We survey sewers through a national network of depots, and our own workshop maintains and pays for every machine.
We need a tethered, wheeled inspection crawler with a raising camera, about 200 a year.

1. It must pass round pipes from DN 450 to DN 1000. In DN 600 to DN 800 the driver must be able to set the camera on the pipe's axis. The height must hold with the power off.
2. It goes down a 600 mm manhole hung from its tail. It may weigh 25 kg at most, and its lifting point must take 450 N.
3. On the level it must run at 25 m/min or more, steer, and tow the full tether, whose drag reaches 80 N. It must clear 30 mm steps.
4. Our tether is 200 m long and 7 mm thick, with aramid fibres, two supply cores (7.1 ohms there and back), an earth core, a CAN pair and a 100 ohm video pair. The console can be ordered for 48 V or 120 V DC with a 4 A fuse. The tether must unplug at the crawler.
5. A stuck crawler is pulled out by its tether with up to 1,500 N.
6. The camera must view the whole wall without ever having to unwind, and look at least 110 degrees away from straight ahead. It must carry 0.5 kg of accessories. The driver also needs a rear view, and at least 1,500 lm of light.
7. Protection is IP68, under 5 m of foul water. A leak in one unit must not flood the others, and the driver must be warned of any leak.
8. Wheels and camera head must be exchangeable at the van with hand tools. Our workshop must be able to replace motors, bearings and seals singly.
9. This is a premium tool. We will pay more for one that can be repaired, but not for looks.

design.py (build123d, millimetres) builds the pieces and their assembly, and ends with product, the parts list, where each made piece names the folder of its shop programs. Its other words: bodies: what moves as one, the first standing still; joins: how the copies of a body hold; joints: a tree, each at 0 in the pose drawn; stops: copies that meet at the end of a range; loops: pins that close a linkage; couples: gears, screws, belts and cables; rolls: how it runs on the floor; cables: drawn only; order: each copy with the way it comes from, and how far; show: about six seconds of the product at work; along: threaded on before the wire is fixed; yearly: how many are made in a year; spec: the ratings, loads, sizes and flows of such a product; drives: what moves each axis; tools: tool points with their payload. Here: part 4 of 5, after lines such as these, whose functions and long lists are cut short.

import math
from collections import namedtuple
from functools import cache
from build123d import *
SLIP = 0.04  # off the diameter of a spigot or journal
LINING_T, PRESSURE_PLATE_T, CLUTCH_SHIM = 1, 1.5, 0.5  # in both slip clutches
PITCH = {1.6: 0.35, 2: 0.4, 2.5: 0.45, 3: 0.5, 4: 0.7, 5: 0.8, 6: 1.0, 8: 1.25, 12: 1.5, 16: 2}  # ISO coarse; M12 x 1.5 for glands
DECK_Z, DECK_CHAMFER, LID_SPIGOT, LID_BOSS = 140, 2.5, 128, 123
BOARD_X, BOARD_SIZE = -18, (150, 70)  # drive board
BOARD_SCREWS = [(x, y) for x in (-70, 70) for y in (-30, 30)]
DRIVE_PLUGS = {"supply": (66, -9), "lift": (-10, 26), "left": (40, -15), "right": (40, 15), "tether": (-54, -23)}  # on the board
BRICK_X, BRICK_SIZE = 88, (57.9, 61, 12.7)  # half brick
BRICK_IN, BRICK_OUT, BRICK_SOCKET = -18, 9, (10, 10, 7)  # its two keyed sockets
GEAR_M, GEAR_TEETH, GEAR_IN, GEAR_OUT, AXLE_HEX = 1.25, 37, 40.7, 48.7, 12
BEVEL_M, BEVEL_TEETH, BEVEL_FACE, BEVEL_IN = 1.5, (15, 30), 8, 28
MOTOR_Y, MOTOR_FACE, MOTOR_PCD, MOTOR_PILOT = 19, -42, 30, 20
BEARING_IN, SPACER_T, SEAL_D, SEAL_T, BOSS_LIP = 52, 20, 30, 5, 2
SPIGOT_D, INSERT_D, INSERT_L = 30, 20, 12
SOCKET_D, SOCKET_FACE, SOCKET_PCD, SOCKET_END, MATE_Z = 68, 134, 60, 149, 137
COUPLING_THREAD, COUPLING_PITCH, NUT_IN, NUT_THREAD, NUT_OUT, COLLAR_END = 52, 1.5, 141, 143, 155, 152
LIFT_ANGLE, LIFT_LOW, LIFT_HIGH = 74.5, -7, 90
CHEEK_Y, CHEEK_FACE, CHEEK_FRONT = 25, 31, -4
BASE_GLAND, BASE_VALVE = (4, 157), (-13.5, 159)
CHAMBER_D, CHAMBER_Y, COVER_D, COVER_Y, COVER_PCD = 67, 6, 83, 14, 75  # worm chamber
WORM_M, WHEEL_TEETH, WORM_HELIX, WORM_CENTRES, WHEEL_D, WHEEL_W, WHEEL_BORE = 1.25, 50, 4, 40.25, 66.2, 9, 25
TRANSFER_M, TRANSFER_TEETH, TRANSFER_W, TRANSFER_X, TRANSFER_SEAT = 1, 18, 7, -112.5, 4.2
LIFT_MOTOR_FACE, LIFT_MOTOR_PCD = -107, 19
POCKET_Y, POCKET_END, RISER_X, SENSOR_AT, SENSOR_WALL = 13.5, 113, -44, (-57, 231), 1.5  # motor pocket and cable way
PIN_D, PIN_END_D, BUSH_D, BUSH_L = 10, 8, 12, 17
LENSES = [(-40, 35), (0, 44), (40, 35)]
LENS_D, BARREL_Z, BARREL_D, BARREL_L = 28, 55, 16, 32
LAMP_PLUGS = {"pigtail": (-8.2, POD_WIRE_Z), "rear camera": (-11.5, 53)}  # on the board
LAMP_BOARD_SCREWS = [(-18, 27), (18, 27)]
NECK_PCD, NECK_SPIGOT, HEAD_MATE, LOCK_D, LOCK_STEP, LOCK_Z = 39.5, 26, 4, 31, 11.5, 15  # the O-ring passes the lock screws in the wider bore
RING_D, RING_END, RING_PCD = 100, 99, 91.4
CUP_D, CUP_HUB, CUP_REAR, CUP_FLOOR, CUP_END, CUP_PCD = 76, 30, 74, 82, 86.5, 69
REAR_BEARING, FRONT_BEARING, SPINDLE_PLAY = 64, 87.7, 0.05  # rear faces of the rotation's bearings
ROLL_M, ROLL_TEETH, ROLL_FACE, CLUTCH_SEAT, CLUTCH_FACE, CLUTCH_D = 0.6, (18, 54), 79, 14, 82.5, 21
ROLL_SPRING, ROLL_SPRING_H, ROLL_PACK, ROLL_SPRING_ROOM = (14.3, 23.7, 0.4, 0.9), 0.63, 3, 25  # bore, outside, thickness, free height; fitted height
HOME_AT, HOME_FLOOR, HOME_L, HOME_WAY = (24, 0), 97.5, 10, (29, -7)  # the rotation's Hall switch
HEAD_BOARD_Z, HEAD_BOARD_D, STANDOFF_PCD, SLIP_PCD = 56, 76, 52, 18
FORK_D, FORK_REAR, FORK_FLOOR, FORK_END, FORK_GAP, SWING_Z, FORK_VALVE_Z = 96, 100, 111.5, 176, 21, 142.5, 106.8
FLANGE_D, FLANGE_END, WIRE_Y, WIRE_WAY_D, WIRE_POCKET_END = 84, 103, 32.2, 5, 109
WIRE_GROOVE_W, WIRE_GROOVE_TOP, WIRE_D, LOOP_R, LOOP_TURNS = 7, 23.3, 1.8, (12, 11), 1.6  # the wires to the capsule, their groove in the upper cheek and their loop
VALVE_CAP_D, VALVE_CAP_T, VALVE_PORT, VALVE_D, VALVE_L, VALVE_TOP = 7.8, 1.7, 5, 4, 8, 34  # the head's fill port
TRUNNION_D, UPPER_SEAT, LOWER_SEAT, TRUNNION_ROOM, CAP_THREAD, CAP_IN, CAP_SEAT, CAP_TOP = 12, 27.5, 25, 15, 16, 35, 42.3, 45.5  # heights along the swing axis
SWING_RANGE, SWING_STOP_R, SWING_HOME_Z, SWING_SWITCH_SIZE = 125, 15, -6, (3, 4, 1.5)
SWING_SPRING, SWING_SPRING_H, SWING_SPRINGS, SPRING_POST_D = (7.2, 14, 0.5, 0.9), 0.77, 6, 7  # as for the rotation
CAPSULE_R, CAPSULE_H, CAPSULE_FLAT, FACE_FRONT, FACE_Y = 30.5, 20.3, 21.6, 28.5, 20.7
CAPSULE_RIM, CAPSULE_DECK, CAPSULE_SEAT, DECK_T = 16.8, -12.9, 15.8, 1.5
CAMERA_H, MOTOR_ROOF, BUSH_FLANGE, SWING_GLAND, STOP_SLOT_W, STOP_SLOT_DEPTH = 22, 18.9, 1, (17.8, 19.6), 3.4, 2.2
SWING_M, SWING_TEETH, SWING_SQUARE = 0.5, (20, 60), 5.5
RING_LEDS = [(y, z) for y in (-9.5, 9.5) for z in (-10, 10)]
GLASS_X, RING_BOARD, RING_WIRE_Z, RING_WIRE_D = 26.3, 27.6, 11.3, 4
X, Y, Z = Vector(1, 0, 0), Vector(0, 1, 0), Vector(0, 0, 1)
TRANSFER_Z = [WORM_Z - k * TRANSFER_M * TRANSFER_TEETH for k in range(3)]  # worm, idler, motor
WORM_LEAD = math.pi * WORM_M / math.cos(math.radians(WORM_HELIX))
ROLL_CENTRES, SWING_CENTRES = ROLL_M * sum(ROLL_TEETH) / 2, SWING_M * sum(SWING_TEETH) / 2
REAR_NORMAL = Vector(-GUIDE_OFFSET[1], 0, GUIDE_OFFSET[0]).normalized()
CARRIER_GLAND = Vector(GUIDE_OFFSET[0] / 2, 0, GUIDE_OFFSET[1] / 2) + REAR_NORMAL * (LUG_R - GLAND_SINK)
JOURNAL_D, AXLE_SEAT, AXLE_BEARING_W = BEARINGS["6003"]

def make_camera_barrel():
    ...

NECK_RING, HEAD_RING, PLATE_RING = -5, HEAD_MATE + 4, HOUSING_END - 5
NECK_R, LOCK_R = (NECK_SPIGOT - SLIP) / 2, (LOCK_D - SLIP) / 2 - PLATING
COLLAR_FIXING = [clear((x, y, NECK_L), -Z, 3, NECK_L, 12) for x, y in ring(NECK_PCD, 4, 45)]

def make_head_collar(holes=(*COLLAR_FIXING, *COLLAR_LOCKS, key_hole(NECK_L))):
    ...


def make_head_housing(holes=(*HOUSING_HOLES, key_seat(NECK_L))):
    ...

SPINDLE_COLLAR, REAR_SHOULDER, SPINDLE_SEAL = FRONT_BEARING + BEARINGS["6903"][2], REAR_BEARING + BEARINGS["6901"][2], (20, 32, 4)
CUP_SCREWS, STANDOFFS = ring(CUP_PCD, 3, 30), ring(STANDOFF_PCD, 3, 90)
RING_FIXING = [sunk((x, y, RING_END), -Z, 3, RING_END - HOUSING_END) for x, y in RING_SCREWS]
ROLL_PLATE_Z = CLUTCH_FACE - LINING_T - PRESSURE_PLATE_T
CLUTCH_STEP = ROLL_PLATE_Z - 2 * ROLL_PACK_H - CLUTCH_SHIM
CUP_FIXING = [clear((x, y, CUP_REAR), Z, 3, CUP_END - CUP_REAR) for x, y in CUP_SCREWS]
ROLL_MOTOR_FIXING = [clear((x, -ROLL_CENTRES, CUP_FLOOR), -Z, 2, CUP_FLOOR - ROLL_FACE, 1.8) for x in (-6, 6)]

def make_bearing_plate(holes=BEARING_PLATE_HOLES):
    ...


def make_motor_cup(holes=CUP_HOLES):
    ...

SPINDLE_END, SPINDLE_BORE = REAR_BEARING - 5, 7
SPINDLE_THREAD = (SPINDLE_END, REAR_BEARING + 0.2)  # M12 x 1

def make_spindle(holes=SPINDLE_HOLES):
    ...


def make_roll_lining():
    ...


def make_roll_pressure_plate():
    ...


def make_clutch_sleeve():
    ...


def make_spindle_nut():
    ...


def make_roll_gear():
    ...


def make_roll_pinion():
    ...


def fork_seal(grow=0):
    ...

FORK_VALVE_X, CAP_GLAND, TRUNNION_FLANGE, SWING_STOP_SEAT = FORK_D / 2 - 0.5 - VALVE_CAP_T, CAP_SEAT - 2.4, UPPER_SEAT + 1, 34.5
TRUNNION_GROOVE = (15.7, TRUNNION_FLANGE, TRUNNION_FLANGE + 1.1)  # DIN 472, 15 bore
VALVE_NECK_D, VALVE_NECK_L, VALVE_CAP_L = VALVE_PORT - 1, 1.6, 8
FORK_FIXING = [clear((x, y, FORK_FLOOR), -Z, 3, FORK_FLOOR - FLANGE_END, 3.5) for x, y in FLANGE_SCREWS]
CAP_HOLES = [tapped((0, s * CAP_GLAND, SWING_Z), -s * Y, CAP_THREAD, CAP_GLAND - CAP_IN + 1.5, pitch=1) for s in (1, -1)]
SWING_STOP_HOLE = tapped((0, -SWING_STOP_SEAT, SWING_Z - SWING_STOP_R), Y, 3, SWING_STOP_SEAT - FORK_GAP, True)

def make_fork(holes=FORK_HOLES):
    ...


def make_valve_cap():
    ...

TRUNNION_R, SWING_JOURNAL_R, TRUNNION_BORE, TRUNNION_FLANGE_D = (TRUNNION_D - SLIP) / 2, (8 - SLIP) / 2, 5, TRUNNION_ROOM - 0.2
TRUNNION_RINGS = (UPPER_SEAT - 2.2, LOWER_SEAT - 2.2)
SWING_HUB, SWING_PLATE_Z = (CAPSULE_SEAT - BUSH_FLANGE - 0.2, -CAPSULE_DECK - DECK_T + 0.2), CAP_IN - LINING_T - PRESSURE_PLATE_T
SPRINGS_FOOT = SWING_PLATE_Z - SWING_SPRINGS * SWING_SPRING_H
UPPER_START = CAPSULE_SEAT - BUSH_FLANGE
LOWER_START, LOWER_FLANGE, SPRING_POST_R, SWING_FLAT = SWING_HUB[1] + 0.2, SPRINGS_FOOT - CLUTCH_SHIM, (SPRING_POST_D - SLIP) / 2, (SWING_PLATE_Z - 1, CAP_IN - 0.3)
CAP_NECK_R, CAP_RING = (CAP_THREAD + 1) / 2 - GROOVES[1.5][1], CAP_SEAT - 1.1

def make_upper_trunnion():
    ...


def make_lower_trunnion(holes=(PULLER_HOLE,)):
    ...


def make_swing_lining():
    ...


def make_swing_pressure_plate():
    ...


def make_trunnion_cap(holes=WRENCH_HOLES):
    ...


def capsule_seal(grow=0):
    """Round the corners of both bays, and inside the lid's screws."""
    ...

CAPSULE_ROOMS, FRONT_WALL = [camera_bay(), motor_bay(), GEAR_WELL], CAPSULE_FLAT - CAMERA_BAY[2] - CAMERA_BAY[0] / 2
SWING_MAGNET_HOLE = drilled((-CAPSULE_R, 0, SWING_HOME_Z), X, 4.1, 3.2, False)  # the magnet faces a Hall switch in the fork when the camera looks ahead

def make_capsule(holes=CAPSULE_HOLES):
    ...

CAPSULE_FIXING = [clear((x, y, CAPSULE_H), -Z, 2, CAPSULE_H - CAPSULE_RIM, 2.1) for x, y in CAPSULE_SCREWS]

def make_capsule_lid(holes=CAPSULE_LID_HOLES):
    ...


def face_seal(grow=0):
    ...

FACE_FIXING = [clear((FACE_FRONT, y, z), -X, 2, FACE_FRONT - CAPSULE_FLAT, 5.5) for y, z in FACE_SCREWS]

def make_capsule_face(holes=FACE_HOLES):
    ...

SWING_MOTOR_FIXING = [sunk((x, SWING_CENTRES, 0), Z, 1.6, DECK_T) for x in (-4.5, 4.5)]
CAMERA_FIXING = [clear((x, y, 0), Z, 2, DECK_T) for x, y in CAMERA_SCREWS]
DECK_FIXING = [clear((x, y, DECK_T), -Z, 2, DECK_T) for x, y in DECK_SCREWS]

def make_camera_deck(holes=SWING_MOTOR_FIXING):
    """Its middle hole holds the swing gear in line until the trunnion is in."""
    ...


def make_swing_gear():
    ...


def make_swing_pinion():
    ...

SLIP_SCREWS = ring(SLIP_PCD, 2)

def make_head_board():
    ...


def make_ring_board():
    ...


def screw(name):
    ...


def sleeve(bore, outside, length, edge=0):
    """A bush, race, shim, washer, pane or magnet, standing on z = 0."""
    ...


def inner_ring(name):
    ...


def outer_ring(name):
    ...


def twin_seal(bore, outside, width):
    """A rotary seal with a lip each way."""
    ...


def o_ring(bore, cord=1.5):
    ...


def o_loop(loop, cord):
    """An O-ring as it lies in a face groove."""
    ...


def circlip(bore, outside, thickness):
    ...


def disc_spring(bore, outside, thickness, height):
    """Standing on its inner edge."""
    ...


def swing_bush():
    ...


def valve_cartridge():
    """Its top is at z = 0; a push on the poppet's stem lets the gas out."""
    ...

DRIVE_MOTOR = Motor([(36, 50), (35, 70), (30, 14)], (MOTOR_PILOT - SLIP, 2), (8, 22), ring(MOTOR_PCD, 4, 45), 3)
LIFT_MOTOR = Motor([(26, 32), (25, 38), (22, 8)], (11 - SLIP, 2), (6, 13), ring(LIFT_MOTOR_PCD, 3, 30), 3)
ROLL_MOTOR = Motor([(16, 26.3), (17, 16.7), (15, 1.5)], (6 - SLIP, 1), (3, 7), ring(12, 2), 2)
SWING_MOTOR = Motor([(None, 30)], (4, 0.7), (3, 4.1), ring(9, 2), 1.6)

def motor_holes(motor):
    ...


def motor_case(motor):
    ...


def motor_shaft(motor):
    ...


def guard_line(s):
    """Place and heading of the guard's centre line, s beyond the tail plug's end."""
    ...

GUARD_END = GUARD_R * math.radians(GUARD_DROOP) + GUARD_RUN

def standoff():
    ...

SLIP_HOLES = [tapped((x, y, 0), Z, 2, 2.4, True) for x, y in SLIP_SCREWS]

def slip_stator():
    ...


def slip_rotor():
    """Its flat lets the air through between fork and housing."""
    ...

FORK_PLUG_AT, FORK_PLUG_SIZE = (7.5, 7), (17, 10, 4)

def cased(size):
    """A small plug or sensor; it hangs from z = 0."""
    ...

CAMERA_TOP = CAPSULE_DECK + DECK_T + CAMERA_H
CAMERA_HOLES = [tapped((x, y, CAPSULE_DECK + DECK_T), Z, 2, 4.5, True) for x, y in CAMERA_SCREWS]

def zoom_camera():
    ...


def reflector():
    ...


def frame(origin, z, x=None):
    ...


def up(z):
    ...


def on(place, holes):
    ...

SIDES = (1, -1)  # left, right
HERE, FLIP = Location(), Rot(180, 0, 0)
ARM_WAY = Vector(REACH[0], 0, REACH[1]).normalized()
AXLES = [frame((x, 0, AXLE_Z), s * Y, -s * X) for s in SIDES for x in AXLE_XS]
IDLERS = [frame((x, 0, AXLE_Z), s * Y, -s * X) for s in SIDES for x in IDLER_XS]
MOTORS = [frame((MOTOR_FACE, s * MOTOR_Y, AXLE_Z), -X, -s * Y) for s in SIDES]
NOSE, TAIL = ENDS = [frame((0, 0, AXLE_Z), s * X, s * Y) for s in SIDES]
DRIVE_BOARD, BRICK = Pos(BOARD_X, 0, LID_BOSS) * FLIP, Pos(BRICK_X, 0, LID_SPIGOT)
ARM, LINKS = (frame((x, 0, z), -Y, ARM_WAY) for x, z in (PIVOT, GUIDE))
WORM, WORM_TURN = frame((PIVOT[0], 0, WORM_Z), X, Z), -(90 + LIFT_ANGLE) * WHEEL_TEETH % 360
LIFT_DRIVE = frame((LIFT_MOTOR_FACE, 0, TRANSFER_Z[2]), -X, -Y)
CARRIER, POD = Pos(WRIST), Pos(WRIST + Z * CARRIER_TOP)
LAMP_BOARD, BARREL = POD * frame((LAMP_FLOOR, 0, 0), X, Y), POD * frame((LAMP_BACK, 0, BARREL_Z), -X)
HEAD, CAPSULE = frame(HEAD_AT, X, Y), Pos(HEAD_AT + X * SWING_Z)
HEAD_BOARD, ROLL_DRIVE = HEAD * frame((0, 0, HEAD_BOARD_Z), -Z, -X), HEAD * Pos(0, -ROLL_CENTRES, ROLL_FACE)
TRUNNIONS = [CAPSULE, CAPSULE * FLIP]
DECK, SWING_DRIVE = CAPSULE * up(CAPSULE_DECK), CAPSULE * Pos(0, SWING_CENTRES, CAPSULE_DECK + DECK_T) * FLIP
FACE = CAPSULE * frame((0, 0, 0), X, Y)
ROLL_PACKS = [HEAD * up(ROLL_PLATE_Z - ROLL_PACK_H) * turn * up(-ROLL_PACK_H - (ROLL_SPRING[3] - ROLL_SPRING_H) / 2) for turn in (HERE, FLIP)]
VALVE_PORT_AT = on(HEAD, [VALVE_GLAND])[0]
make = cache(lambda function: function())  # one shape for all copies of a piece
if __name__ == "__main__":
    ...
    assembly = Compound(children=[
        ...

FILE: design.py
        *[LAMP_BOARD * Pos(y, z, 1.6) * reflector() for y, z in LENSES],  # Reflector
        BARREL * make_camera_barrel(),  # Camera barrel-1
        BARREL * up(BARREL_L - 23) * sleeve(0, 10, 20),  # Rear camera-1
        BARREL * up(BARREL_L - 2.5) * sleeve(0, 13, 2),  # Rear window-1
        HEAD * make_head_collar(),  # Head collar-1
        HEAD * up(NECK_RING) * o_ring(23.5),  # Collar O-ring-1
        *[p * screw("ISO4762 M3x16") for p in on(HEAD, COLLAR_FIXING)],  # Collar screw
        *[HEAD * frame((0, s * (LOCK_R + 9), LOCK_Z), s * Y) * screw("ISO4026 M4x10") for s in SIDES],  # Head lock screw
        HEAD * make_head_housing(),  # Head housing-1
        HEAD * make_bearing_plate(),  # Bearing plate-1
        HEAD * up(PLATE_RING) * o_ring(81.5),  # Plate O-ring-1
        *[p * screw("ISO10642 M3x8") for p in on(HEAD, RING_FIXING)],  # Plate screw
        HEAD * make_motor_cup(),  # Motor cup-1
        *[p * screw("ISO4762 M3x20") for p in on(HEAD, CUP_FIXING)],  # Cup screw
        HEAD * Pos(*HOME_AT, CUP_REAR) * sleeve(6, 8 - SLIP, CUP_FLOOR - CUP_REAR, 0.3),  # Cup cable bush-1
        HEAD * make_spindle(),  # Spindle-1
        HEAD * make_spindle_nut(),  # Spindle nut-1
        HEAD * make_clutch_sleeve(),  # Clutch sleeve-1
        HEAD * up(CLUTCH_STEP) * sleeve(CLUTCH_SEAT, 20, CLUTCH_SHIM),  # Roll shim-1
        *[p * up(k * ROLL_SPRING[2]) * disc_spring(*ROLL_SPRING) for p in ROLL_PACKS for k in range(ROLL_PACK)],  # Clutch spring
        HEAD * up(ROLL_PLATE_Z) * make_roll_pressure_plate(),  # Roll pressure plate-1
        *[HEAD * up(z - LINING_T) * make(make_roll_lining) for z in (FRONT_BEARING, CLUTCH_FACE)],  # Roll lining
        HEAD * Pos(*HOME_AT, FORK_REAR) * sleeve(0, 4, 3),  # Home magnet-1
        HEAD * Pos(*HOME_AT, HOME_FLOOR - HOME_L) * sleeve(0, 11.8, HOME_L),  # Home switch-1
        HEAD * up(FRONT_BEARING) * inner_ring("6903"),  # Front bearing inner-1
        HEAD * up(FRONT_BEARING) * outer_ring("6903"),  # Front bearing outer-1
        HEAD * up(REAR_BEARING) * inner_ring("6901"),  # Rear bearing inner-1
        HEAD * up(REAR_BEARING) * outer_ring("6901"),  # Rear bearing outer-1
        HEAD * up(RING_END) * FLIP * twin_seal(*SPINDLE_SEAL),  # Spindle seal-1
        HEAD * make_roll_gear(),  # Roll gear-1
        HEAD * Pos(0, -ROLL_CENTRES) * Rot(0, 0, 180 / ROLL_TEETH[0]) * make_roll_pinion(),  # Roll pinion-1
        ROLL_DRIVE * motor_case(ROLL_MOTOR),  # Roll motor-1
        ROLL_DRIVE * Rot(0, 0, 180 / ROLL_TEETH[0]) * motor_shaft(ROLL_MOTOR),  # Roll motor shaft-1
        *[p * screw("ISO4762 M2x5") for p in on(HEAD, ROLL_MOTOR_FIXING)],  # Roll motor screw
        *[HEAD * Pos(x, y, CUP_REAR) * FLIP * standoff() for x, y in STANDOFFS],  # Standoff
        HEAD_BOARD * make_head_board(),  # Head board-1
        *[p * Pos(x, y, 1.6) * screw("ISO4762 M3x6") for p, spots in ((DRIVE_BOARD, BOARD_SCREWS), (LAMP_BOARD, LAMP_BOARD_SCREWS), (HEAD_BOARD, STANDOFFS)) for x, y in spots],  # Board screw
        HEAD * up(HEAD_BOARD_Z) * slip_stator(),  # Slip ring stator-1
        HEAD * up(HEAD_BOARD_Z) * slip_rotor(),  # Slip ring rotor-1
        *[HEAD_BOARD * Pos(x, y, 1.6) * screw("ISO4762 M2x4") for x, y in SLIP_SCREWS],  # Slip ring screw
        HEAD * make_fork(),  # Fork-1
        HEAD * up(FLANGE_END + 0.575) * o_loop(fork_seal, 1.5),  # Fork O-ring-1
        *[p * screw("ISO4762 M3x8") for p in on(HEAD, FORK_FIXING)],  # Fork screw
        VALVE_PORT_AT * up(VALVE_TOP - FORK_VALVE_X) * valve_cartridge(),  # Head fill valve-1
        VALVE_PORT_AT * make_valve_cap(),  # Valve cap-1
        VALVE_PORT_AT * up(-VALVE_NECK_L / 2) * o_ring(VALVE_NECK_D - 0.2, 1),  # Valve O-ring-1
        HEAD * Pos(*FORK_PLUG_AT, WIRE_POCKET_END) * cased(FORK_PLUG_SIZE),  # Fork plug-1
        HEAD * Pos(0, SWING_HOME_Z, WIRE_POCKET_END) * cased(SWING_SWITCH_SIZE),  # Swing switch-1
        *[p * screw("ISO4762 M3x16") for p in on(HEAD, [SWING_STOP_HOLE])],  # Swing stop
        TRUNNIONS[0] * make_upper_trunnion(),  # Upper trunnion-1
        TRUNNIONS[1] * make_lower_trunnion(),  # Lower trunnion-1
        TRUNNIONS[0] * up(UPPER_START) * sleeve(4, TRUNNION_BORE - SLIP, TRUNNION_FLANGE - UPPER_START, 0.2),  # Cable bush-1
        TRUNNIONS[0] * up(TRUNNION_FLANGE) * circlip(12, TRUNNION_GROOVE[0], 1),  # Trunnion circlip-1
        *[TRUNNIONS[1] * up(z) * make(make_swing_lining) for z in (LOWER_SEAT, CAP_IN - LINING_T)],  # Swing lining
        TRUNNIONS[1] * up(LOWER_FLANGE) * sleeve(SPRING_POST_D, 13, CLUTCH_SHIM),  # Swing shim-1
        *[TRUNNIONS[1] * up(SPRINGS_FOOT + (k + 0.5) * SWING_SPRING_H) * Rot(180 * k, 0, 0) * up(-SWING_SPRING[3] / 2) * disc_spring(*SWING_SPRING) for k in range(SWING_SPRINGS)],  # Swing spring
        TRUNNIONS[1] * up(SWING_PLATE_Z) * make_swing_pressure_plate(),  # Swing pressure plate-1
        *[p * up(z) * o_ring(9.5) for p, z in zip(TRUNNIONS, TRUNNION_RINGS)],  # Trunnion O-ring
        *[p * make(make_trunnion_cap) for p in TRUNNIONS],  # Trunnion cap
        *[p * up(CAP_RING) * o_ring(14.5) for p in TRUNNIONS],  # Cap O-ring
        *[p * up(FORK_GAP - 0.6) * sleeve(7.9, 11.8, 0.6) for p in TRUNNIONS],  # Thrust washer
        *[p * swing_bush() for p in TRUNNIONS],  # Swing bush
        *[p * up(sum(SWING_GLAND) / 2) * o_ring(7.7, 1.3) for p in TRUNNIONS],  # Swing O-ring
        CAPSULE * make_capsule(),  # Capsule-1
        CAPSULE * make_capsule_lid(),  # Capsule lid-1
        CAPSULE * up(CAPSULE_RIM - 0.575) * o_loop(capsule_seal, 1.5),  # Capsule O-ring-1
        on(CAPSULE, [SWING_MAGNET_HOLE])[0] * up(-SWING_MAGNET_HOLE.depth) * sleeve(0, 4, 3),  # Swing magnet-1
        *[p * screw("ISO4762 M2x6") for p in on(CAPSULE, CAPSULE_FIXING)],  # Capsule screw
        CAPSULE * make_capsule_face(),  # Capsule face-1
        FACE * up(CAPSULE_FLAT + 0.375) * o_loop(face_seal, 1),  # Face O-ring-1
        *[p * screw("ISO4762 M2x5") for p in on(CAPSULE, FACE_FIXING)],  # Face screw
        FACE * Pos(0, RING_WIRE_Z, CAPSULE_FLAT - FRONT_WALL) * sleeve(3, RING_WIRE_D - SLIP, FRONT_WALL - 0.1, 0.2),  # Ring cable bush-1
        FACE * up(CAPSULE_FLAT) * make_ring_board(),  # Ring board-1
        FACE * up(GLASS_X) * sleeve(0, 18, 2),  # Lens window-1
        *[FACE * Pos(y, z, GLASS_X) * sleeve(0, 6, 1.5) for y, z in RING_LEDS],  # LED window
        DECK * make_camera_deck(),  # Camera deck-1
        *[p * screw("ISO4762 M2x5") for p in on(DECK, CAMERA_FIXING + DECK_FIXING)],  # Deck screw
        CAPSULE * zoom_camera(),  # Zoom camera-1
        SWING_DRIVE * motor_case(SWING_MOTOR),  # Swing motor-1
        SWING_DRIVE * Rot(0, 0, -180 / SWING_TEETH[0]) * motor_shaft(SWING_MOTOR),  # Swing motor shaft-1
        *[p * screw("ISO10642 M1.6x4") for p in on(DECK, SWING_MOTOR_FIXING)],  # Swing motor screw
        CAPSULE * make_swing_gear(),  # Swing gear-1
        CAPSULE * Pos(0, SWING_CENTRES) * Rot(0, 0, 180 / SWING_TEETH[0]) * make_swing_pinion(),  # Swing pinion-1
    ])


# ================================================================ product
def n(name, *numbers):
    return [f"{name}-{k}" for k in numbers or (1,)]


def lot(name, count, k=0):
    """The k-th lot of count copies."""
    return n(name, *range(k * count + 1, (k + 1) * count + 1))


def one(*names):
    return [f"{name}-1" for name in names]


def both(name, *numbers):
    return n(f"{name} inner", *numbers) + n(f"{name} outer", *numbers)


def xyz(v):
    return [round(c, 3) for c in Vector(v)]


def made(name, material, finish, **more):
    return {name: {"folder": name.lower().replace(" ", "_"), "material": material, "finish": finish, **more}}


def thread(male, d, pitch, start, end):
    return {"male": male, "d": d, "pitch": pitch, "from": xyz(start), "to": xyz(end)}


def threads(holes):
    return [thread(False, h.d, h.pitch, h.at, h.at + h.way * h.depth) for h in holes]


def unit(fixed, moving, name, grams, holes=(), finish="steel"):
    return {fixed: {"bought": name, "material": "steel", "finish": finish, "grams": grams[0], "threads": threads(holes)}, moving: {"bought": name, "material": "steel", "finish": "steel", "grams": grams[1]}}


def rubber(name):
    return {"bought": name, "material": "rubber NBR", "finish": "black rubber"}


def glass(name):
    return {"bought": name, "material": "glass", "finish": "clear"}


ALU, STAINLESS, BRASS, GEAR_STEEL = "aluminium 6061-T6", "stainless steel 316", "brass C360", "alloy steel 42CrMo4"
NICKEL, PALE, BRIGHT, BLACK, BLUE = "#c9c2ae nickel", "#cdcaba anodised aluminium", "stainless steel", "#38363a anodised aluminium", "#3f78cf anodised aluminium"
MADE = [
    (ALU, NICKEL, ["Body", "Deck lid", "Side plate", "Wheel spacer", "Wheel rim", "Head housing", "Guard ferrule", "Tail plug"]),
    (ALU, PALE, ["Lift base", "Drum cover", "Gear cover", "Left cheek", "Right cheek", "Arm", "Arm plate", "Guide link", "Carrier"]),
    (ALU, "aluminium", ["Pinion housing", "Motor bulkhead", "Motor cup"]),
    (ALU, "#d2d3d5 anodised aluminium", ["Bearing plate", "Lamp bezel"]),
    (ALU, BLACK, ["Middle hub", "Lamp housing", "Camera barrel", "Capsule", "Capsule lid"]),
    (ALU, "#6f6d70 anodised aluminium", ["Capsule face"]),
    ("aluminium 5052-H32", "aluminium", ["Camera deck"]),
    ("stainless steel 420", BRIGHT, ["Axle", "Middle axle", "Drive axle"]),
    (STAINLESS, BRIGHT, ["Inner spacer", "Outer spacer", "End washer", "Nose plug", "Lift shaft", "Transfer pin", "Pivot pin", "Head collar", "Clutch sleeve", "Upper trunnion", "Lower trunnion",
                         "Roll pressure plate", "Swing pressure plate"]),
    (GEAR_STEEL, "steel", ["Axle gear", "Idler gear", "Worm shaft"]),
    (BRASS, "brass", ["Transfer gear", "Transfer idler", "Lift pinion", "Roll gear", "Roll pinion", "Swing gear", "Swing pinion"]),
    (ALU, "#8f897c anodised aluminium", ["Cheek cap"]),
    ("rubber NR", "#35353a rubber", ["Tyre", "Middle tyre"]),
    ("foam", "black foam", ["Motor pad"]),
    ("phenolic laminate", "#6b4a2b plastic", ["Roll lining", "Swing lining"]),  # woven, resin-bonded friction lining
    ("FR4", "green plastic", ["Drive board", "Head board", "Lamp board", "Ring board", "Leak board"]),
]
# Every screw, the spindle's nut and the trunnions' caps are set with medium thread locker.
# Gears, worm, seals and O-rings are greased at assembly; the clutches' linings stay dry.
SCREWS = {
    "ISO4762 M2x4": ["Slip ring screw"], "ISO4762 M2x5": ["Face screw", "Deck screw", "Roll motor screw"], "ISO4762 M2x6": ["Capsule screw"],
    "ISO4762 M2.5x8": ["Bezel screw"], "ISO4762 M3x6": ["Board screw"], "ISO4762 M3x8": ["Fork screw"], "ISO4762 M3x16": ["Collar screw", "Swing stop"], "ISO4762 M3x20": ["Converter screw", "Cup screw"],
    "ISO4762 M3x35": ["Pod screw"], "ISO4762 M4x8": ["Earth screw"], "ISO4762 M4x10": ["Lid screw"], "ISO4762 M4x14": ["Bulkhead screw"], "ISO4762 M4x30": ["Base front screw"], "ISO4762 M4x40": ["Base rear screw"],
    "ISO4762 M5x12": ["Cheek bolt"], "ISO4762 M5x16": ["Foot screw"], "ISO7380 M3x10": ["Socket screw"], "ISO7380 M3x12": ["Gear cover screw"], "ISO7380 M4x8": ["Pin screw"],
    "ISO7380 M4x12": ["Side screw"], "ISO7380 M8x16": ["Wheel screw"], "ISO10642 M3x8": ["Drum screw", "Plate screw"], "ISO10642 M3x10": ["Drive motor screw", "Lift motor screw"],
    "ISO10642 M3x14": ["Arm screw"], "ISO10642 M4x12": ["End screw"], "ISO10642 M4x14": ["Cheek screw"], "ISO10642 M4x45": ["Rim screw"], "ISO4026 M4x5": ["Port plug"],
    "ISO4026 M4x6": ["Side play screw"], "ISO4026 M4x10": ["Head lock screw"],
}
PIECES = {
    **{key: value for material, finish, names in MADE for name in names for key, value in made(name, material, finish).items()},
    **made("Socket", STAINLESS, BRIGHT, threads=[thread(True, COUPLING_THREAD, COUPLING_PITCH, Z * (SOCKET_FACE + 4), Z * SOCKET_END)]),
    **made("Coupling nut", BRASS, NICKEL, threads=[thread(False, COUPLING_THREAD, COUPLING_PITCH, Z * NUT_THREAD, Z * SOCKET_END)]),
    **made("Spindle", STAINLESS, BRIGHT, threads=[thread(True, 12, 1, *(Z * z for z in SPINDLE_THREAD))]),
    **made("Spindle nut", BRASS, "brass", threads=[thread(False, 12, 1, Z * (SPINDLE_END + 0.3), Z * REAR_BEARING)]),
    **made("Valve cap", STAINLESS, BRIGHT, threads=[thread(True, VALVE_PORT, PITCH[VALVE_PORT], -Z * VALVE_CAP_L, -Z * VALVE_NECK_L)]),
    **made("Fork", ALU, BLUE, threads=threads(CAP_HOLES)),
    **made("Trunnion cap", ALU, BLUE, threads=[thread(True, CAP_THREAD, 1, Z * CAP_IN, Z * (CAP_SEAT - 2.2))]),
    **{name: {"bought": size, "material": "stainless steel 316", "finish": "stainless steel"} for size, names in SCREWS.items() for name in names},
    **{name: {"bought": f"ISO2338 {size}", "material": "stainless steel 316", "finish": BRIGHT} for name, size in (("Foot dowel", "6x16"), ("Bulkhead dowel", "4x12"), ("Key pin", "3x14"), ("Lift stop", "8x16"))},
    "Swing motor screw": {"bought": "countersunk screw M1.6 x 4", "material": "stainless steel 304", "finish": BRIGHT, "threads": [thread(True, 1.6, PITCH[1.6], (0, 0, -1), (0, 0, -4))]},
    # Races, their journals and the axles' housings are drawn at nominal size; they grip by their tolerances
    **{f"{name} {part}": {"bought": f"BEARING {size}"} for name, size in (("Axle bearing", 6003), ("Idler bearing", 6902), ("Shaft bearing", 6802), ("Front bearing", 6903), ("Rear bearing", 6901)) for part in ("inner", "outer")},
    **unit("Pinion bearing outer", "Pinion bearing inner", "double-row angular contact ball bearing 3201, 12 x 32 x 15.9", (38, 17)),
    **unit("Worm bearing outer", "Worm bearing inner", "angular contact ball bearing 726A, 6 x 19 x 6, 30 degrees", (6, 2)),
    **unit("Drive motor", "Drive motor shaft", "DC geared motor 24 V 80 W 6700 rpm, 36 mm planetary 51:1, with encoder", (700, 12), motor_holes(DRIVE_MOTOR)),
    **unit("Lift motor", "Lift motor shaft", "DC geared motor 24 V 15 W 6000 rpm, 26 mm planetary 79:1, with encoder", (200, 5), motor_holes(LIFT_MOTOR)),
    **unit("Roll motor", "Roll motor shaft", "DC geared motor 5 V 2 W 6700 rpm, 16 mm planetary 370:1, with encoder", (42, 0.7), motor_holes(ROLL_MOTOR)),
    **unit("Swing motor", "Swing motor shaft", "DC geared motor 5 V 1 W, 12 mm spur 380:1, with encoder, 30 long", (11, 0.6), motor_holes(SWING_MOTOR)),
    **unit("Slip ring stator", "Slip ring rotor", "capsule slip ring 12.5 mm, 12 ways 2 A, with flange", (7, 2), SLIP_HOLES, "black plastic"),
    "Bevel pinion": {"bought": "hardened straight bevel pinion shaft, module 1.5, 15 teeth, 12 k5 shank, 8 mm D-socket", "material": "steel", "finish": "blackened steel"},
    "Bevel wheel": {"bought": "hardened straight bevel gear, module 1.5, 30 teeth, 12 mm hexagon bore", "material": "steel", "finish": "blackened steel"},
    "Worm wheel": {"bought": "throated worm wheel, module 1.25, 50 teeth, right hand, hub 10 long, 25 H7 bore with DIN 6885 keyway", "material": "phosphor bronze", "finish": "bronze"},
    "Converter": {"bought": "cased half-brick DC-DC converter 43-160 V to 24 V 300 W, isolated, with keyed sockets, current limit and thermal cut-out", "material": "aluminium", "finish": "black plastic", "grams": 115},
    "Zoom camera": {"bought": "autofocus zoom camera module 5 V 1.5 W, 38 x 26 x 22", "material": "aluminium", "finish": "black plastic", "grams": 35, "threads": threads(CAMERA_HOLES)},
    "Rear camera": {"bought": "bullet camera 10 x 20 with LED light, 24 V 0.5 W", "material": "aluminium", "finish": "black plastic", "grams": 5},
    **{name: {"bought": f"{kind} module 12 x {HOME_L}, 5 V", "material": "PBT-GF30", "finish": "black plastic", "grams": 1} for name, kind in (("Limit switch", "linear Hall sensor"), ("Home switch", "Hall switch"))},
    **{name: {"bought": "rustproof samarium-cobalt magnet 4 x 3", "material": "steel", "finish": "nickel"} for name in ("Limit magnet", "Home magnet", "Swing magnet")},
    "Swing switch": {"bought": "Hall switch TO-92S, 5 V, with leads", "material": "PBT-GF30", "finish": "black plastic", "grams": 0.2},
    "Brake relay": {"bought": "relay 29 x 12.7 x 15.7, two changeover contacts 8 A, 60 V DC coil", "material": "PBT-GF30", "finish": "black plastic", "grams": 14},
    "Earth lug": {"bought": "ring terminal DIN 46234 4-1", "material": "copper", "finish": "tin"},
    "Earth lock washer": {"bought": "serrated lock washer DIN 6798 A 4.3", "material": "stainless steel 304", "finish": BRIGHT},
    **{name: {"bought": f"disc spring {size}", "material": "spring steel", "finish": "blackened steel", "flexible": True} for name, size in (("Clutch spring", "series K 23.7 x 14.3 x 0.4"), ("Swing spring", "DIN 2093 B 14 x 7.2 x 0.5"))},
    **{name: {"bought": f"shim ring DIN 988 {size}, 0.1 to 1.0 in steps of 0.05 as the slip torque needs", "material": "steel", "finish": "steel"} for name, size in (("Roll shim", "14 x 20"), ("Swing shim", "7 x 13"))},
    **{name: {"bought": f"nylon cable bush {size}", "material": "PA6", "finish": "white plastic"} for name, size in (("Cable bush", "4 x 5 x 13.7"), ("Cup cable bush", "6 x 8 x 8"), ("Ring cable bush", "3 x 4 x 3.5"))},
    "Fork plug": {"bought": "keyed 12-way wire-to-wire plug and socket, 1.25 mm pitch, 1 A", "material": "PA6", "finish": "white plastic", "grams": 1},
    "Pod plug": {"bought": "keyed 7-way wire-to-wire plug and socket, 1.25 mm pitch, 1 A", "material": "PA6", "finish": "white plastic", "grams": 1},
    "Socket insert": {"bought": "keyed 12-way socket insert, 20 mm, 250 V 8 A", "material": "PBT-GF30", "finish": "black plastic", "grams": 8},
    "Pin insert": {"bought": "keyed 12-way pin insert, 20 mm, 250 V 8 A", "material": "PBT-GF30", "finish": "black plastic", "grams": 8},
    "Gland": {"bought": "short cable gland M12 x 1.5 IP68 for 3 to 7 mm, nickel-plated brass, with its O-ring", "material": "brass", "finish": "nickel", "threads": [thread(True, 12, 1.5, (0, 0, 0), (0, 0, -6))]},
    "Fill valve": {"bought": "capped Schrader fill valve M8 x 1, with its O-ring", "material": "stainless steel 316", "finish": BRIGHT, "threads": [thread(True, 8, 1, (0, 0, 0), (0, 0, -6))]},
    "Head fill valve": {"bought": "press-in fill valve cartridge 4 x 8, sprung soft-seat poppet with release stem, 10 bar", "material": "stainless steel 316", "finish": BRIGHT},
    "Lifting eye": {"bought": "collar eye bolt M6, eye 16, shank 7", "material": "stainless steel 316", "finish": BRIGHT, "threads": [thread(True, 6, 1, (0, 0, 0), (0, 0, -7))]},
    "Standoff": {"bought": "hexagon spacer M3 x 18, male and female", "material": "brass", "finish": "brass", "threads": [thread(True, 3, 0.5, (0, 0, 0), (0, 0, -5)), thread(False, 3, 0.5, (0, 0, 18), (0, 0, 12))]},
    "Guard spring": {"bought": "coiled cable guard, stainless wire 3.5, bore 20 x 180", "material": "stainless steel 304", "finish": NICKEL, "flexible": True},
    **{name: {"bought": f"circlip {size}", "material": "spring steel", "finish": "blackened steel", "flexible": True}
       for name, size in (("Circlip", "DIN 472 35 x 1.5"), ("Pinion circlip", "DIN 471 12 x 1"), ("Trunnion circlip", "DIN 472 15 x 1"))},
    "Wheel key": {"bought": "square-ended parallel key DIN 6885 B 8 x 7 x 10", "material": "steel", "finish": "steel"},
    "Pin washer": {"bought": "heavy washer DIN 7349 4.3 x 12 x 1.6", "material": "stainless steel 316", "finish": BRIGHT},
    "Worm shim": {"bought": "shim ring DIN 988 13 x 19, 0.1 to 0.3 as needed for 0.05 end play", "material": "steel", "finish": "steel"},
    "Swing bush": {"bought": "flanged polymer plain bush 8 x 10 x 3", "material": "acetal (POM)", "finish": "dark grey plastic"},
    **{name: {"bought": f"polymer plain bush 10 x 12 x {length}", "material": "acetal (POM)", "finish": "dark grey plastic"} for name, length in (("Cheek bush", CHEEK_FACE - CHEEK_Y), ("Pivot bush", BUSH_L))},
    "Thrust washer": {"bought": "PTFE thrust washer 7.9 x 11.8 x 0.6", "material": "PTFE", "finish": "black plastic"},
    "Reflector": {"bought": "LED reflector 26 x 13, 30 degrees", "material": "PC", "finish": "chrome"},
    "Lamp window": glass("toughened glass disc 28 x 3"), "Lens window": glass("toughened glass disc 18 x 2"), "LED window": glass("glass disc 6 x 1.5"), "Rear window": glass("glass disc 13 x 2"),
    "Axle seal": rubber("shaft seal 20 x 30 x 5 NBR, stainless spring"), "Pressure seal": rubber("pressure shaft seal 20 x 30 x 5 NBR, 10 bar"),
    "Shaft seal": rubber("double-acting rotary seal 15 x 22 x 4 NBR, 5 bar"), "Spindle seal": rubber("double-acting rotary seal 20 x 32 x 4 NBR, 5 bar"),
    **{f"{name} O-ring": {"bought": f"ORING {bore}x1.5"} for name, bore in (("Spigot", 27.5), ("Drum", 64.5), ("Collar", 23.5), ("Plate", 81.5), ("Trunnion", 9.5), ("Cap", 14.5))},
    "Swing O-ring": {"bought": "ORING 7.7x1.3"}, "Valve O-ring": {"bought": "ORING 3.8x1"},
    **{f"{name} O-ring": rubber(f"O-ring {size} NBR") for name, size in (("Lid", "197 x 2"), ("Side", "172 x 2"), ("Base", "159 x 2"), ("Gear", "48 x 1.5"), ("Pod", "38 x 1.5"), ("Lamp", "87 x 1.5"), ("Fork", "49 x 1.5"),
                                                                              ("Capsule", "50 x 1.5"), ("Face", "36 x 1"))},
}

SIDE_NAMES = ("left", "right")
WHEELS = [f"{side} {place} wheel" for side in SIDE_NAMES for place in ("rear", "middle", "front")]
IDLER_NAMES = [f"{side} {place} idler" for side in SIDE_NAMES for place in ("rear", "front")]
SHAFTS = [f"{name}-{k}" for k in (1, 2) for name in ("Drive axle", "Middle axle", "Axle")]
LARGE_AT = {0: 1, 2: 2, 3: 3, 5: 4}  # axle: its large wheel


def wheel_copies(k):
    if k not in LARGE_AT:
        return n("Middle hub", k // 3 + 1) + n("Middle tyre", k // 3 + 1)
    return [f"{name}-{LARGE_AT[k]}" for name in ("Wheel spacer", "Wheel rim", "Tyre")] + lot("Rim screw", 4, LARGE_AT[k] - 1)


def axle_copies(k):
    own = [f"{name}-{k + 1}" for name in ("Axle gear", "End washer", "End screw", "Wheel screw")] + (n("Inner spacer", LARGE_AT[k]) if k in LARGE_AT else [])
    return [SHAFTS[k], *own, *lot("Axle bearing inner", 2, k), *wheel_copies(k), *(n("Bevel wheel", k // 3 + 1) if k % 3 == 0 else [])]


BODIES = {
    "chassis": one("Body"),
    **{name: axle_copies(k) for k, name in enumerate(WHEELS)},
    **{name: n("Idler gear", k + 1) + n("Idler bearing outer", k + 1) for k, name in enumerate(IDLER_NAMES)},
    **{f"{side} motor": [f"{name}-{k + 1}" for name in ("Drive motor shaft", "Bevel pinion", "Pinion bearing inner", "Pinion circlip")] for k, side in enumerate(SIDE_NAMES)},
    "arm": one("Arm", "Arm plate", "Lift shaft", "Wheel key", "Worm wheel", "Pivot pin") + lot("Arm screw", 3) + lot("Limit magnet", 2) + lot("Shaft bearing inner", 2) + n("End washer", 7, 8) + n("End screw", 7, 8)
    + lot("Pin washer", 2) + lot("Pin screw", 2),
    "guide links": lot("Guide link", 2) + n("Pivot pin", 2, 3, 4) + n("Pin washer", *range(3, 9)) + n("Pin screw", *range(3, 9)),
    "worm": one("Worm shaft", "Transfer gear") + lot("Worm bearing inner", 2),
    "transfer idler": one("Transfer idler"),
    "lift motor": one("Lift motor shaft", "Lift pinion"),
    "carrier": one("Carrier", "Lamp housing", "Pod O-ring", "Pod plug", "Lamp bezel", "Lamp O-ring", "Lamp board", "Camera barrel", "Rear camera", "Rear window", "Head collar", "Collar O-ring", "Head housing", "Bearing plate",
                   "Plate O-ring", "Motor cup", "Front bearing outer", "Rear bearing outer", "Spindle seal", "Roll motor", "Head board", "Slip ring stator", "Home switch", "Cup cable bush")
    + n("Pivot bush", 1, 2, 5, 6) + n("Gland", 5) + n("Leak board", 2) + n("Fill valve", 3) + n("Key pin", 3) + n("Spigot O-ring", 5) + n("Socket insert", 3) + n("Pin insert", 3) + n("Board screw", *range(5, 10))
    + [copy for name, count in (("Pod screw", 4), ("Bezel screw", 6), ("Lamp window", 3), ("Reflector", 3), ("Collar screw", 4), ("Head lock screw", 2), ("Plate screw", 6), ("Cup screw", 3),
                                ("Roll motor screw", 2), ("Standoff", 3), ("Slip ring screw", 2)) for copy in lot(name, count)],
    "roll motor": one("Roll motor shaft", "Roll pinion"),
    # Roll gear and lower trunnion count as part of the fork, though their clutches let them slip under a knock
    "fork": one("Fork", "Fork O-ring", "Head fill valve", "Valve cap", "Valve O-ring", "Fork plug", "Swing switch", "Spindle", "Spindle nut", "Clutch sleeve", "Roll shim", "Roll pressure plate", "Home magnet", "Roll gear",
                "Front bearing inner", "Rear bearing inner", "Slip ring rotor", "Upper trunnion", "Lower trunnion", "Swing shim", "Swing pressure plate", "Cable bush", "Trunnion circlip", "Swing stop", "Swing gear")
    + lot("Fork screw", 4) + lot("Clutch spring", 2 * ROLL_PACK) + lot("Swing spring", SWING_SPRINGS)
    + [copy for name in ("Roll lining", "Swing lining", "Trunnion O-ring", "Trunnion cap", "Cap O-ring", "Thrust washer") for copy in lot(name, 2)],
    "capsule": one("Capsule", "Capsule lid", "Capsule O-ring", "Capsule face", "Face O-ring", "Ring cable bush", "Ring board", "Lens window", "Camera deck", "Zoom camera", "Swing motor", "Swing magnet")
    + [copy for name, count in (("Swing bush", 2), ("Swing O-ring", 2), ("Capsule screw", 4), ("Face screw", 4), ("LED window", 4), ("Deck screw", 4), ("Swing motor screw", 2)) for copy in lot(name, count)],
    "swing motor": one("Swing motor shaft", "Swing pinion"),
}


def joins(how, *pairs):
    """Each pair: copies, and the copy or copies that they are joined to."""
    return [[a, b, how] for some, others in pairs for a, b in zip(some, others * len(some) if len(others) == 1 else others)]

JOINS = [
    *joins("press",
           *((lot("Axle bearing outer", 6, k) + lot("Axle seal", 3, k) + lot("Pressure seal", 3, k), n("Side plate", k + 1)) for k in (0, 1)),
           *((lot("Axle bearing inner", 2, k), [shaft]) for k, shaft in enumerate(SHAFTS)),
           (lot("Idler bearing outer", 4), lot("Idler gear", 4)), (lot("Foot dowel", 2), one("Body")),
           (lot("Pinion bearing outer", 2) + lot("Bulkhead dowel", 2), one("Pinion housing")), (lot("Pinion bearing inner", 2), lot("Bevel pinion", 2)),
           (lot("Key pin", 3), one("Nose plug", "Tail plug", "Head housing")),
           (one("Tail plug", "Guard ferrule"), one("Guard spring")),  # the coil is twisted on and grips by its own spring
           (n("Shaft bearing outer", 2) + n("Shaft seal", 2) + one("Worm bearing outer", "Transfer pin") + n("Pivot bush", 3, 4) + lot("Lift stop", 2), one("Lift base")),
           (one("Shaft bearing outer", "Shaft seal"), one("Drum cover")), (n("Worm bearing outer", 2), one("Gear cover")),
           (lot("Shaft bearing inner", 2) + one("Worm wheel", "Wheel key"), one("Lift shaft")),
           (lot("Cheek bush", 2), one("Left cheek", "Right cheek")), (lot("Cheek cap", 2), one("Left cheek", "Right cheek")), (n("Pivot bush", 1, 2, 5, 6), one("Carrier")),
           (one("Front bearing outer", "Spindle seal"), one("Bearing plate")), (one("Rear bearing outer"), one("Motor cup")), (one("Front bearing inner", "Rear bearing inner"), one("Spindle")),
           (lot("Swing bush", 2), one("Capsule lid", "Capsule")), (lot("Thrust washer", 2), one("Upper trunnion", "Lower trunnion")), (one("Head fill valve"), one("Fork"))),
    *joins("snap", *((lot("Circlip", 3, k), n("Side plate", k + 1)) for k in (0, 1)), (lot("Pinion circlip", 2), lot("Bevel pinion", 2)), (one("Trunnion circlip"), one("Fork"))),
    *joins("glue",
           (lot("Tyre", 4), lot("Wheel rim", 4)), (lot("Middle tyre", 2), lot("Middle hub", 2)), (one("Motor pad"), one("Body")), (lot("Limit magnet", 2), one("Arm")), (one("Limit switch"), one("Lift base")),
           (lot("Socket insert", 3), one("Socket", "Tail plug", "Head collar")), (lot("Pin insert", 3), one("Nose plug") + n("Socket", 2) + one("Head housing")),  # potted
           (one("Home magnet", "Home switch", "Cup cable bush"), one("Spindle", "Bearing plate", "Motor cup")), (one("Cable bush", "Fork plug"), one("Upper trunnion", "Fork")),
           (one("Swing magnet", "Swing switch", "Pod plug"), one("Capsule", "Fork", "Carrier")),
           (lot("Leak board", 2), one("Lift base", "Carrier")),
           (one("Brake relay"), one("Drive board")),  # soldered
           (lot("Port plug", 2), one("Lift base")),  # thread sealant
           (lot("Worm bearing inner", 2), one("Worm shaft")),  # retaining compound
           # The flats carry the torque, and retaining compound holds the pinions on.
           (one("Lift pinion", "Roll pinion", "Swing pinion"), one("Lift motor shaft", "Roll motor shaft", "Swing motor shaft")), (one("Slip ring rotor"), one("Spindle")),
           (lot("Lamp window", 3), one("Lamp bezel")), (lot("Reflector", 3), one("Lamp board")), (one("Lamp housing", "Rear camera", "Rear window"), one("Camera barrel")),
           (one("Lens window") + lot("LED window", 4), one("Capsule face")), (one("Ring board", "Ring cable bush"), one("Capsule")),
           (lot("Side play screw", 2), one("Left cheek")), (lot("Side play screw", 2, 1), one("Right cheek"))),  # set, then held by thread locker
]


def hinge(name, parent, moves, at, axis, **more):
    return {"name": name, "type": "hinge", "on": parent, "moves": moves, "at": xyz(at.position), "axis": xyz(axis), **more}


def mesh(follows, drive, ratio, *between):
    return {"follows": follows, "drive": drive, "ratio": ratio, "between": list(between)}


JOINTS = [
    *(hinge(name, "chassis", name, place * up(BEARING_IN + AXLE_BEARING_W), Y) for name, place in zip(WHEELS, AXLES)),
    *(hinge(name, "chassis", name, place * up(GEAR_IN + 4), Y) for name, place in zip(IDLER_NAMES, IDLERS)),
    *(hinge(f"{side} motor", "chassis", f"{side} motor", place, X) for side, place in zip(SIDE_NAMES, MOTORS)),
    hinge("lift", "chassis", "arm", ARM, -Y, range=[LIFT_LOW - LIFT_ANGLE, LIFT_HIGH - LIFT_ANGLE]),
    hinge("guide links", "chassis", "guide links", LINKS, -Y),
    hinge("carrier", "arm", "carrier", CARRIER, -Y),
    hinge("worm", "chassis", "worm", WORM, X),
    hinge("transfer idler", "chassis", "transfer idler", Pos(TRANSFER_X - 4, 0, TRANSFER_Z[1]), X),
    hinge("lift motor", "chassis", "lift motor", LIFT_DRIVE, X),
    hinge("head rotation", "carrier", "fork", HEAD * up(CUP_END), X),
    hinge("roll motor", "carrier", "roll motor", ROLL_DRIVE, X),
    hinge("head swing", "fork", "capsule", CAPSULE, Z, range=[-SWING_RANGE, SWING_RANGE]),
    hinge("swing motor", "capsule", "swing motor", SWING_DRIVE, Z),
]
COUPLES = [
    *(couple for k, (side, s) in enumerate(zip(SIDE_NAMES, SIDES)) for couple in (
        mesh(f"{side} motor", WHEELS[3 * k], -s * BEVEL_TEETH[1] / BEVEL_TEETH[0], f"Bevel pinion-{k + 1}", f"Bevel wheel-{k + 1}"),
        *(step for j in (0, 1) for step in (
            mesh(IDLER_NAMES[2 * k + j], WHEELS[3 * k + j], -1, f"Idler gear-{2 * k + j + 1}", f"Axle gear-{3 * k + j + 1}"),
            mesh(WHEELS[3 * k + j + 1], IDLER_NAMES[2 * k + j], -1, f"Axle gear-{3 * k + j + 2}", f"Idler gear-{2 * k + j + 1}"))))),
    mesh("worm", "lift", -WHEEL_TEETH, "Worm shaft-1", "Worm wheel-1"),
    mesh("transfer idler", "worm", -1, "Transfer idler-1", "Transfer gear-1"),
    mesh("lift motor", "transfer idler", -1, "Lift pinion-1", "Transfer idler-1"),
    mesh("roll motor", "head rotation", -ROLL_TEETH[1] / ROLL_TEETH[0], "Roll pinion-1", "Roll gear-1"),
    mesh("swing motor", "head swing", SWING_TEETH[1] / SWING_TEETH[0], "Swing pinion-1", "Swing gear-1"),
]


def put(copies, way=None, travel=30, **more):
    return {"put": copies, **({"from": xyz(way), "travel": travel} if way is not None else {}), **more}


def built(name, steps, way, travel=30):
    """A group that is built aside and then put in."""
    return [{"group": name, "steps": steps}, put([f"@{name}"], way, travel)]


def side_steps(k, out):
    axles = range(3 * k, 3 * k + 3)
    steps = [put(n("Side plate", k + 1)), put(lot("Axle seal", 3, k), -out, 65), put(lot("Pressure seal", 3, k), -out, 65), put(both("Axle bearing", *(2 * j + 2 for j in axles)), -out, 55),
             put(lot("Outer spacer", 2, k), -out, 45), put(lot("Inner spacer", 2, k), -out, 45), put(both("Axle bearing", *(2 * j + 1 for j in axles)), -out), put(lot("Circlip", 3, k), -out),
             put([SHAFTS[j] for j in axles], out, 85), put(lot("Axle gear", 3, k), -out)]
    for j in (2 * k + 1, 2 * k + 2):
        steps += built(f"idler {j}", [put(n("Idler gear", j)), put(both("Idler bearing", j), -out)], -out)
    steps += [put(n("Bevel wheel", k + 1), -out), *(put(lot(name, 3, k) + lot(name, 2, 4 + k), -out) for name in ("End washer", "End screw"))]
    return [put(n("Side O-ring", k + 1), out), *built(f"{SIDE_NAMES[k]} gear train", steps, out, 40), put(lot("Side screw", 10, k), out)]


def wheel_steps(k, out):
    hub, *rest = wheel_copies(k)
    steps = [put([hub]), put(rest[:1], out, 45), *([put(rest[1:2], out, 45), put(rest[2:], out, 50)] if k in LARGE_AT else [])]
    return [*built(WHEELS[k], steps, out, 45), put(n("Wheel screw", k + 1), out, 90)]


def socket_steps(k, contacts, out):
    return [*built(f"socket {k}", [put(n("Socket", k)), put(n(contacts, k), out), put(n("Spigot O-ring", k), -out)], out), put(lot("Socket screw", 6, k - 1), out)]


DRIVE_ORDER = [
    put(one("Pinion housing")), put(both("Pinion bearing", 1, 2) + lot("Bulkhead dowel", 2), X), put(lot("Bevel pinion", 2), -X), put(lot("Pinion circlip", 2), X),
    *built("motors", [put(one("Motor bulkhead")), put(lot("Drive motor", 2) + lot("Drive motor shaft", 2), X), put(lot("Drive motor screw", 8), -X)], X), put(lot("Bulkhead screw", 4), X),
]
CHASSIS_ORDER = [
    put(one("Body")), put(one("Motor pad") + lot("Foot dowel", 2), Z, 90), *built("drive", DRIVE_ORDER, Z, 85),
    put(lot("Foot screw", 2), Z, 95), *side_steps(0, Y), *side_steps(1, -Y), *socket_steps(1, "Socket insert", X), *socket_steps(2, "Pin insert", -X),
    put(one("Lifting eye", "Fill valve"), -X), put(one("Earth lug"), Z, 85), put(one("Earth lock washer"), Z, 85), put(one("Earth screw"), Z, 95), put(one("Lid O-ring"), Z),
    *built("lid", [put(one("Deck lid")), *built("drive board", [put(one("Drive board")), put(one("Brake relay"), -Z)], -Z), put(one("Converter"), -Z), put(lot("Board screw", 4) + lot("Converter screw", 4), -Z)], Z, 40), put(lot("Lid screw", 8), Z),
]
BASE_ORDER = [
    put(one("Lift base")), put(both("Worm bearing", 1), -X, 75), put(one("Limit switch"), Y, 35), put(both("Shaft bearing", 2), Y, 35),
    *built("cross shaft", [put(one("Lift shaft")), put(one("Wheel key"), ARM_WAY), put(one("Worm wheel"), Y, 45)], Y, 60),
    *built("drum cover", [put(one("Drum cover")), put(both("Shaft bearing", 1), -Y), put(one("Drum O-ring"), -Y)], Y), put(lot("Drum screw", 5), Y), put(n("Shaft seal", 1), Y), put(n("Shaft seal", 2), -Y),
    put(one("Worm shaft"), -X, 75, lead=WORM_LEAD, at=xyz(WORM.position)), put(one("Lift motor", "Lift motor shaft"), path=[[14, 0, 0], [0, 0, -40]]), put(lot("Lift motor screw", 3), -X),
    put(one("Transfer pin"), -X), *(put(one(gear), -X) for gear in ("Transfer gear", "Transfer idler", "Lift pinion")), put(one("Gear O-ring"), -X),
    *built("gear cover", [put(one("Gear cover")), put(one("Worm shim"), X), put(both("Worm bearing", 2), X)], -X), put(lot("Gear cover screw", 4), -X),
    put(n("Gland", 3) + n("Fill valve", 2), X), put(n("Gland", 4), Z), put(n("Port plug", 1) + n("Pivot bush", 4), Y), put(n("Port plug", 2) + n("Pivot bush", 3), -Y), put(n("Leak board", 1), -Z), put(one("Base O-ring"), -Z),
]
CARRIER_ORDER = [
    put(one("Carrier")), put(n("Pivot bush", 1, 5), -Y), put(n("Pivot bush", 2, 6) + n("Fill valve", 3), Y), put(n("Gland", 5), REAR_NORMAL), put(one("Pod plug") + n("Leak board", 2), Z),
    *built("collar", [put(one("Head collar")), put(n("Socket insert", 3), X, 35), put(one("Collar O-ring"), -X)], X), put(lot("Collar screw", 4), X),
]
LIFT_ORDER = [
    *built("lift base", BASE_ORDER, Z), put(lot("Base rear screw", 2) + lot("Base front screw", 2), Z, 45), put(lot("Lift stop", 2), -Y),
    *built("arm", [put(one("Arm")), put(lot("Limit magnet", 2), Y)], -Y, 55), put(one("Pivot pin"), Y, 55), *built("carrier", CARRIER_ORDER, Y, 55), put(one("Arm plate"), Y), put(lot("Arm screw", 3), Y),
    put(n("Pivot pin", 2, 3), -Y, 55), put(n("Guide link", 1), Y), put(n("Pivot pin", 4), -Y, 55), put(n("Guide link", 2), -Y),
    *(put(n(name, *range(first, 9, 2)), out) for name in ("Pin washer", "Pin screw") for first, out in ((1, -Y), (2, Y))),
    *(step for k, (cheek_name, out) in enumerate((("Left cheek", Y), ("Right cheek", -Y))) for step in (
        *built(cheek_name.lower(), [put(one(cheek_name)), put(n("Cheek bush", k + 1) + n("Cheek cap", k + 1) + lot("Side play screw", 2, k), out)], out),
        put(n("Cheek bolt", k + 1) + n("Cheek screw", k + 1) + n("End washer", 7 + k), out), put(n("End screw", 7 + k), out))),
]
# The rear camera's lead and the pod's pigtail are passed into the lamp chamber and plugged into the board before the bezel shuts it.
# The pigtail's loop lets the closed pod stand 90 mm above the carrier while the pod plug is joined or parted.
POD_ORDER = [
    put(one("Lamp housing")), *built("rear camera", [put(one("Camera barrel")), put(one("Rear camera"), -X), put(one("Rear window"), -X)], -X),
    *built("lamp board", [put(one("Lamp board")), put(lot("Reflector", 3), X)], X), put(n("Board screw", 5, 6) + one("Lamp O-ring"), X),
    *built("bezel", [put(one("Lamp bezel")), put(lot("Lamp window", 3), -X)], X), put(lot("Bezel screw", 6), X),
]
CAPSULE_ORDER = [
    put(one("Capsule")), put(one("Swing magnet"), -X), put(one("Ring cable bush"), X), put(n("Swing O-ring", 2), Z, 45), put(n("Swing bush", 2), Z, 45), put(one("Swing gear"), Z, 45),
    *built("camera deck", [put(one("Camera deck")), put(one("Zoom camera", "Swing motor", "Swing motor shaft"), Z), put(lot("Deck screw", 2) + lot("Swing motor screw", 2), -Z), put(one("Swing pinion"), -Z)], Z, 40),
    put(lot("Deck screw", 2, 1), Z, 40), put(one("Capsule O-ring"), Z),
    *built("capsule lid", [put(one("Capsule lid")), put(n("Swing O-ring", 1), -Z), put(n("Swing bush", 1), -Z)], Z), put(lot("Capsule screw", 4), Z),
    put(one("Ring board"), X), *built("face", [put(one("Capsule face")), put(one("Lens window") + lot("LED window", 4), X), put(one("Face O-ring"), -X)], X), put(lot("Face screw", 4), X),
]


def trunnion_steps(k, name, out, first):
    return built(name.lower(), [put(one(name)), first, put(n("Trunnion O-ring", k) + n("Thrust washer", k), -out)], out, 45)


def cap_steps(k, out):
    return built(f"cap {k}", [put(n("Trunnion cap", k)), put(n("Cap O-ring", k), -out)], out)


# The capsule is wired before it is shut, with the loop laid on the camera and the wires hanging out of the lid's bore. They are threaded up through the fork's upper seat,
# lie in the cheek's groove and are drawn on as the capsule slides in. The upper trunnion is slid down over them; they are then led down the drilling under the cap,
# and their contacts pushed into the fork plug.
FORK_ORDER = [
    put(one("Fork")), put(one("Head fill valve"), -Y), *built("valve cap", [put(one("Valve cap")), put(one("Valve O-ring"), Y)], -Y), *built("capsule", CAPSULE_ORDER, X, 70),
    *trunnion_steps(1, "Upper trunnion", Z, put(one("Cable bush"), Z)), put(one("Trunnion circlip"), Z), *cap_steps(1, Z), *trunnion_steps(2, "Lower trunnion", -Z, put(one("Swing lining"), Z)),
    *(put([copy], -Z) for copy in one("Swing shim") + lot("Swing spring", SWING_SPRINGS) + one("Swing pressure plate") + n("Swing lining", 2)), *cap_steps(2, -Z),
    put(one("Swing stop"), -Z), put(one("Fork plug", "Swing switch", "Fork O-ring"), -X),
]
# The housing's lead is plugged into the head board with the housing held 100 mm behind its place, and coils up in the cone as the housing is pushed on.
HEAD_ORDER = [
    put(one("Bearing plate")), put(both("Front bearing"), X), put(one("Spindle seal"), X), put(one("Home switch", "Plate O-ring"), -X), put(one("Spindle"), X, 45), put(one("Home magnet"), X),
    *(put([copy], -X) for copy in one("Roll lining", "Roll gear") + n("Roll lining", 2) + one("Roll pressure plate") + lot("Clutch spring", ROLL_PACK, 1) + lot("Clutch spring", ROLL_PACK)[::-1] + one("Roll shim", "Clutch sleeve")),
    *built("motor cup", [put(one("Motor cup")), put(both("Rear bearing"), -X), put(one("Roll motor", "Roll motor shaft", "Cup cable bush") + lot("Standoff", 3), -X), put(lot("Roll motor screw", 2), X), put(one("Roll pinion"), X)], -X),
    put(lot("Cup screw", 3) + one("Spindle nut"), -X),
    *built("head board", [put(one("Head board")), put(one("Slip ring stator", "Slip ring rotor"), X), put(lot("Slip ring screw", 2), -X)], -X, 45), put(n("Board screw", 7, 8, 9), -X),
    *built("housing", [put(one("Head housing")), put(n("Pin insert", 3) + n("Spigot O-ring", 5) + n("Key pin", 3), -X)], -X, 70), put(lot("Plate screw", 6), X),
    *built("fork", FORK_ORDER, X), put(lot("Fork screw", 4), X, 70),
]
GUARD_WAY = (TAIL * frame(*guard_line(GUARD_END), X)).z_axis.direction
ORDER = [
    *CHASSIS_ORDER, *LIFT_ORDER, put(one("Pod O-ring"), Z), *built("lamp pod", POD_ORDER, Z), put(lot("Pod screw", 4), Z, 45),
    *built("head", HEAD_ORDER, X), put(n("Head lock screw", 1), Z), put(n("Head lock screw", 2), -Z),
    *built("nose plug", [put(one("Nose plug")), put(n("Pin insert", 1) + n("Spigot O-ring", 3) + n("Key pin", 1), -X), put(n("Coupling nut", 1), X, 50), put(n("Gland", 1), Z)], X),
    *built("tail plug", [put(one("Tail plug")), put(n("Socket insert", 2) + n("Spigot O-ring", 4) + n("Key pin", 2), X), put(n("Gland", 2), -X)], -X), put(n("Coupling nut", 2), -X, 130),
    put(one("Guard spring"), -X, 40), put(one("Guard ferrule"), GUARD_WAY),
    *(step for k in (1, 4, 0, 2, 3, 5) for step in wheel_steps(k, Y if k < 3 else -Y)),
]


def cable(d, *through, finish="black rubber"):
    return {"d": d, "finish": finish, "through": [[body, xyz(at), xyz(Vector(way).normalized())] for body, at, way in through]}


def course(body, place, *points):
    """Points and headings of a cable's way, given in a piece's own coordinates."""
    return [(body, (place * Pos(at)).position, (place * Pos(way)).position - place.position) for at, way in points]


def coil(centre, radii, heights, start, turns):
    """Points and headings of a lead that is coiled anticlockwise, from the first radius and height to the second."""
    count, sweep, points = math.ceil(6 * turns), 2 * math.pi * turns, []
    for k in range(count + 1):
        r, z = (a + (b - a) * k / count for a, b in (radii, heights))
        out = X.rotate(Axis.Z, start + 360 * turns * k / count)
        points.append((Vector(centre) + out * r + Z * z, Z.cross(out) * r * sweep + out * (radii[1] - radii[0]) + Z * (heights[1] - heights[0])))
    return points


def plug_in(body, place, at, height):
    """The last stretch of a lead, down into a plug on a board."""
    return course(body, place, ((*at, 1.6 + height), -Z), ((*at, 1.6), -Z))


def lamp_lead(d, plug, height, start):
    """A lead that comes through the lamp board and turns back into its plug."""
    (x, y), turn = LAMP_PLUGS[plug], 7
    return cable(d, *course("carrier", LAMP_BOARD, *(((0, height, z), Z) for z in (start, turn)), ((x / 2, height, turn - x / 2), -X), ((x, y, turn), -Z), ((x, y, 1.6), -Z)))


def harness(d, *points, plug=None):
    return cable(d, *course("chassis", HERE, *points), *(plug_in("chassis", DRIVE_BOARD, DRIVE_PLUGS[plug], 9.5) if plug else []))


def service_loop(plug, x, y, way):
    """A lead that runs along the bay at y, turns back at x and comes under its plug; it lets the lid be raised 100 mm or more to unplug it."""
    plug_x, plug_y = BOARD_X + DRIVE_PLUGS[plug][0], -DRIVE_PLUGS[plug][1]
    side = plug_y - y
    return [((x, y, DUCT_Z), way), ((x + way.X * abs(side) / 2, y + side / 2, DUCT_Z), Y * side), ((x, plug_y, DUCT_Z), -way), ((plug_x + way.X * 9.4, plug_y, DUCT_Z), -way)]


INSERT_BACK, PINS_BACK, DUCT_Z = MATE_Z - INSERT_L, MATE_Z + 0.2 + INSERT_L, 102.5
BRICK_Z, MOTOR_END = LID_SPIGOT - BRICK_SIZE[2] - BRICK_SOCKET[2] / 2, MOTOR_FACE + sum(length for d, length in DRIVE_MOTOR.stages)
LIFT_MOTOR_END, SENSOR_WAY = LIFT_MOTOR_FACE + sum(length for d, length in LIFT_MOTOR.stages), (SENSOR_AT[0] + 3.5, -CHAMBER_Y - 3)
JUNCTION, WELL_END = Vector(POCKET_END - 4, *BASE_GLAND), CARRIER_GLAND - REAR_NORMAL * 20
LOOP_LOW = CAMERA_TOP + WIRE_D / 2 + 0.1
SWING_LOOP = coil((0, 0), LOOP_R, (LOOP_LOW, LOOP_LOW + LOOP_TURNS * (WIRE_D + 0.05)), 225, LOOP_TURNS)
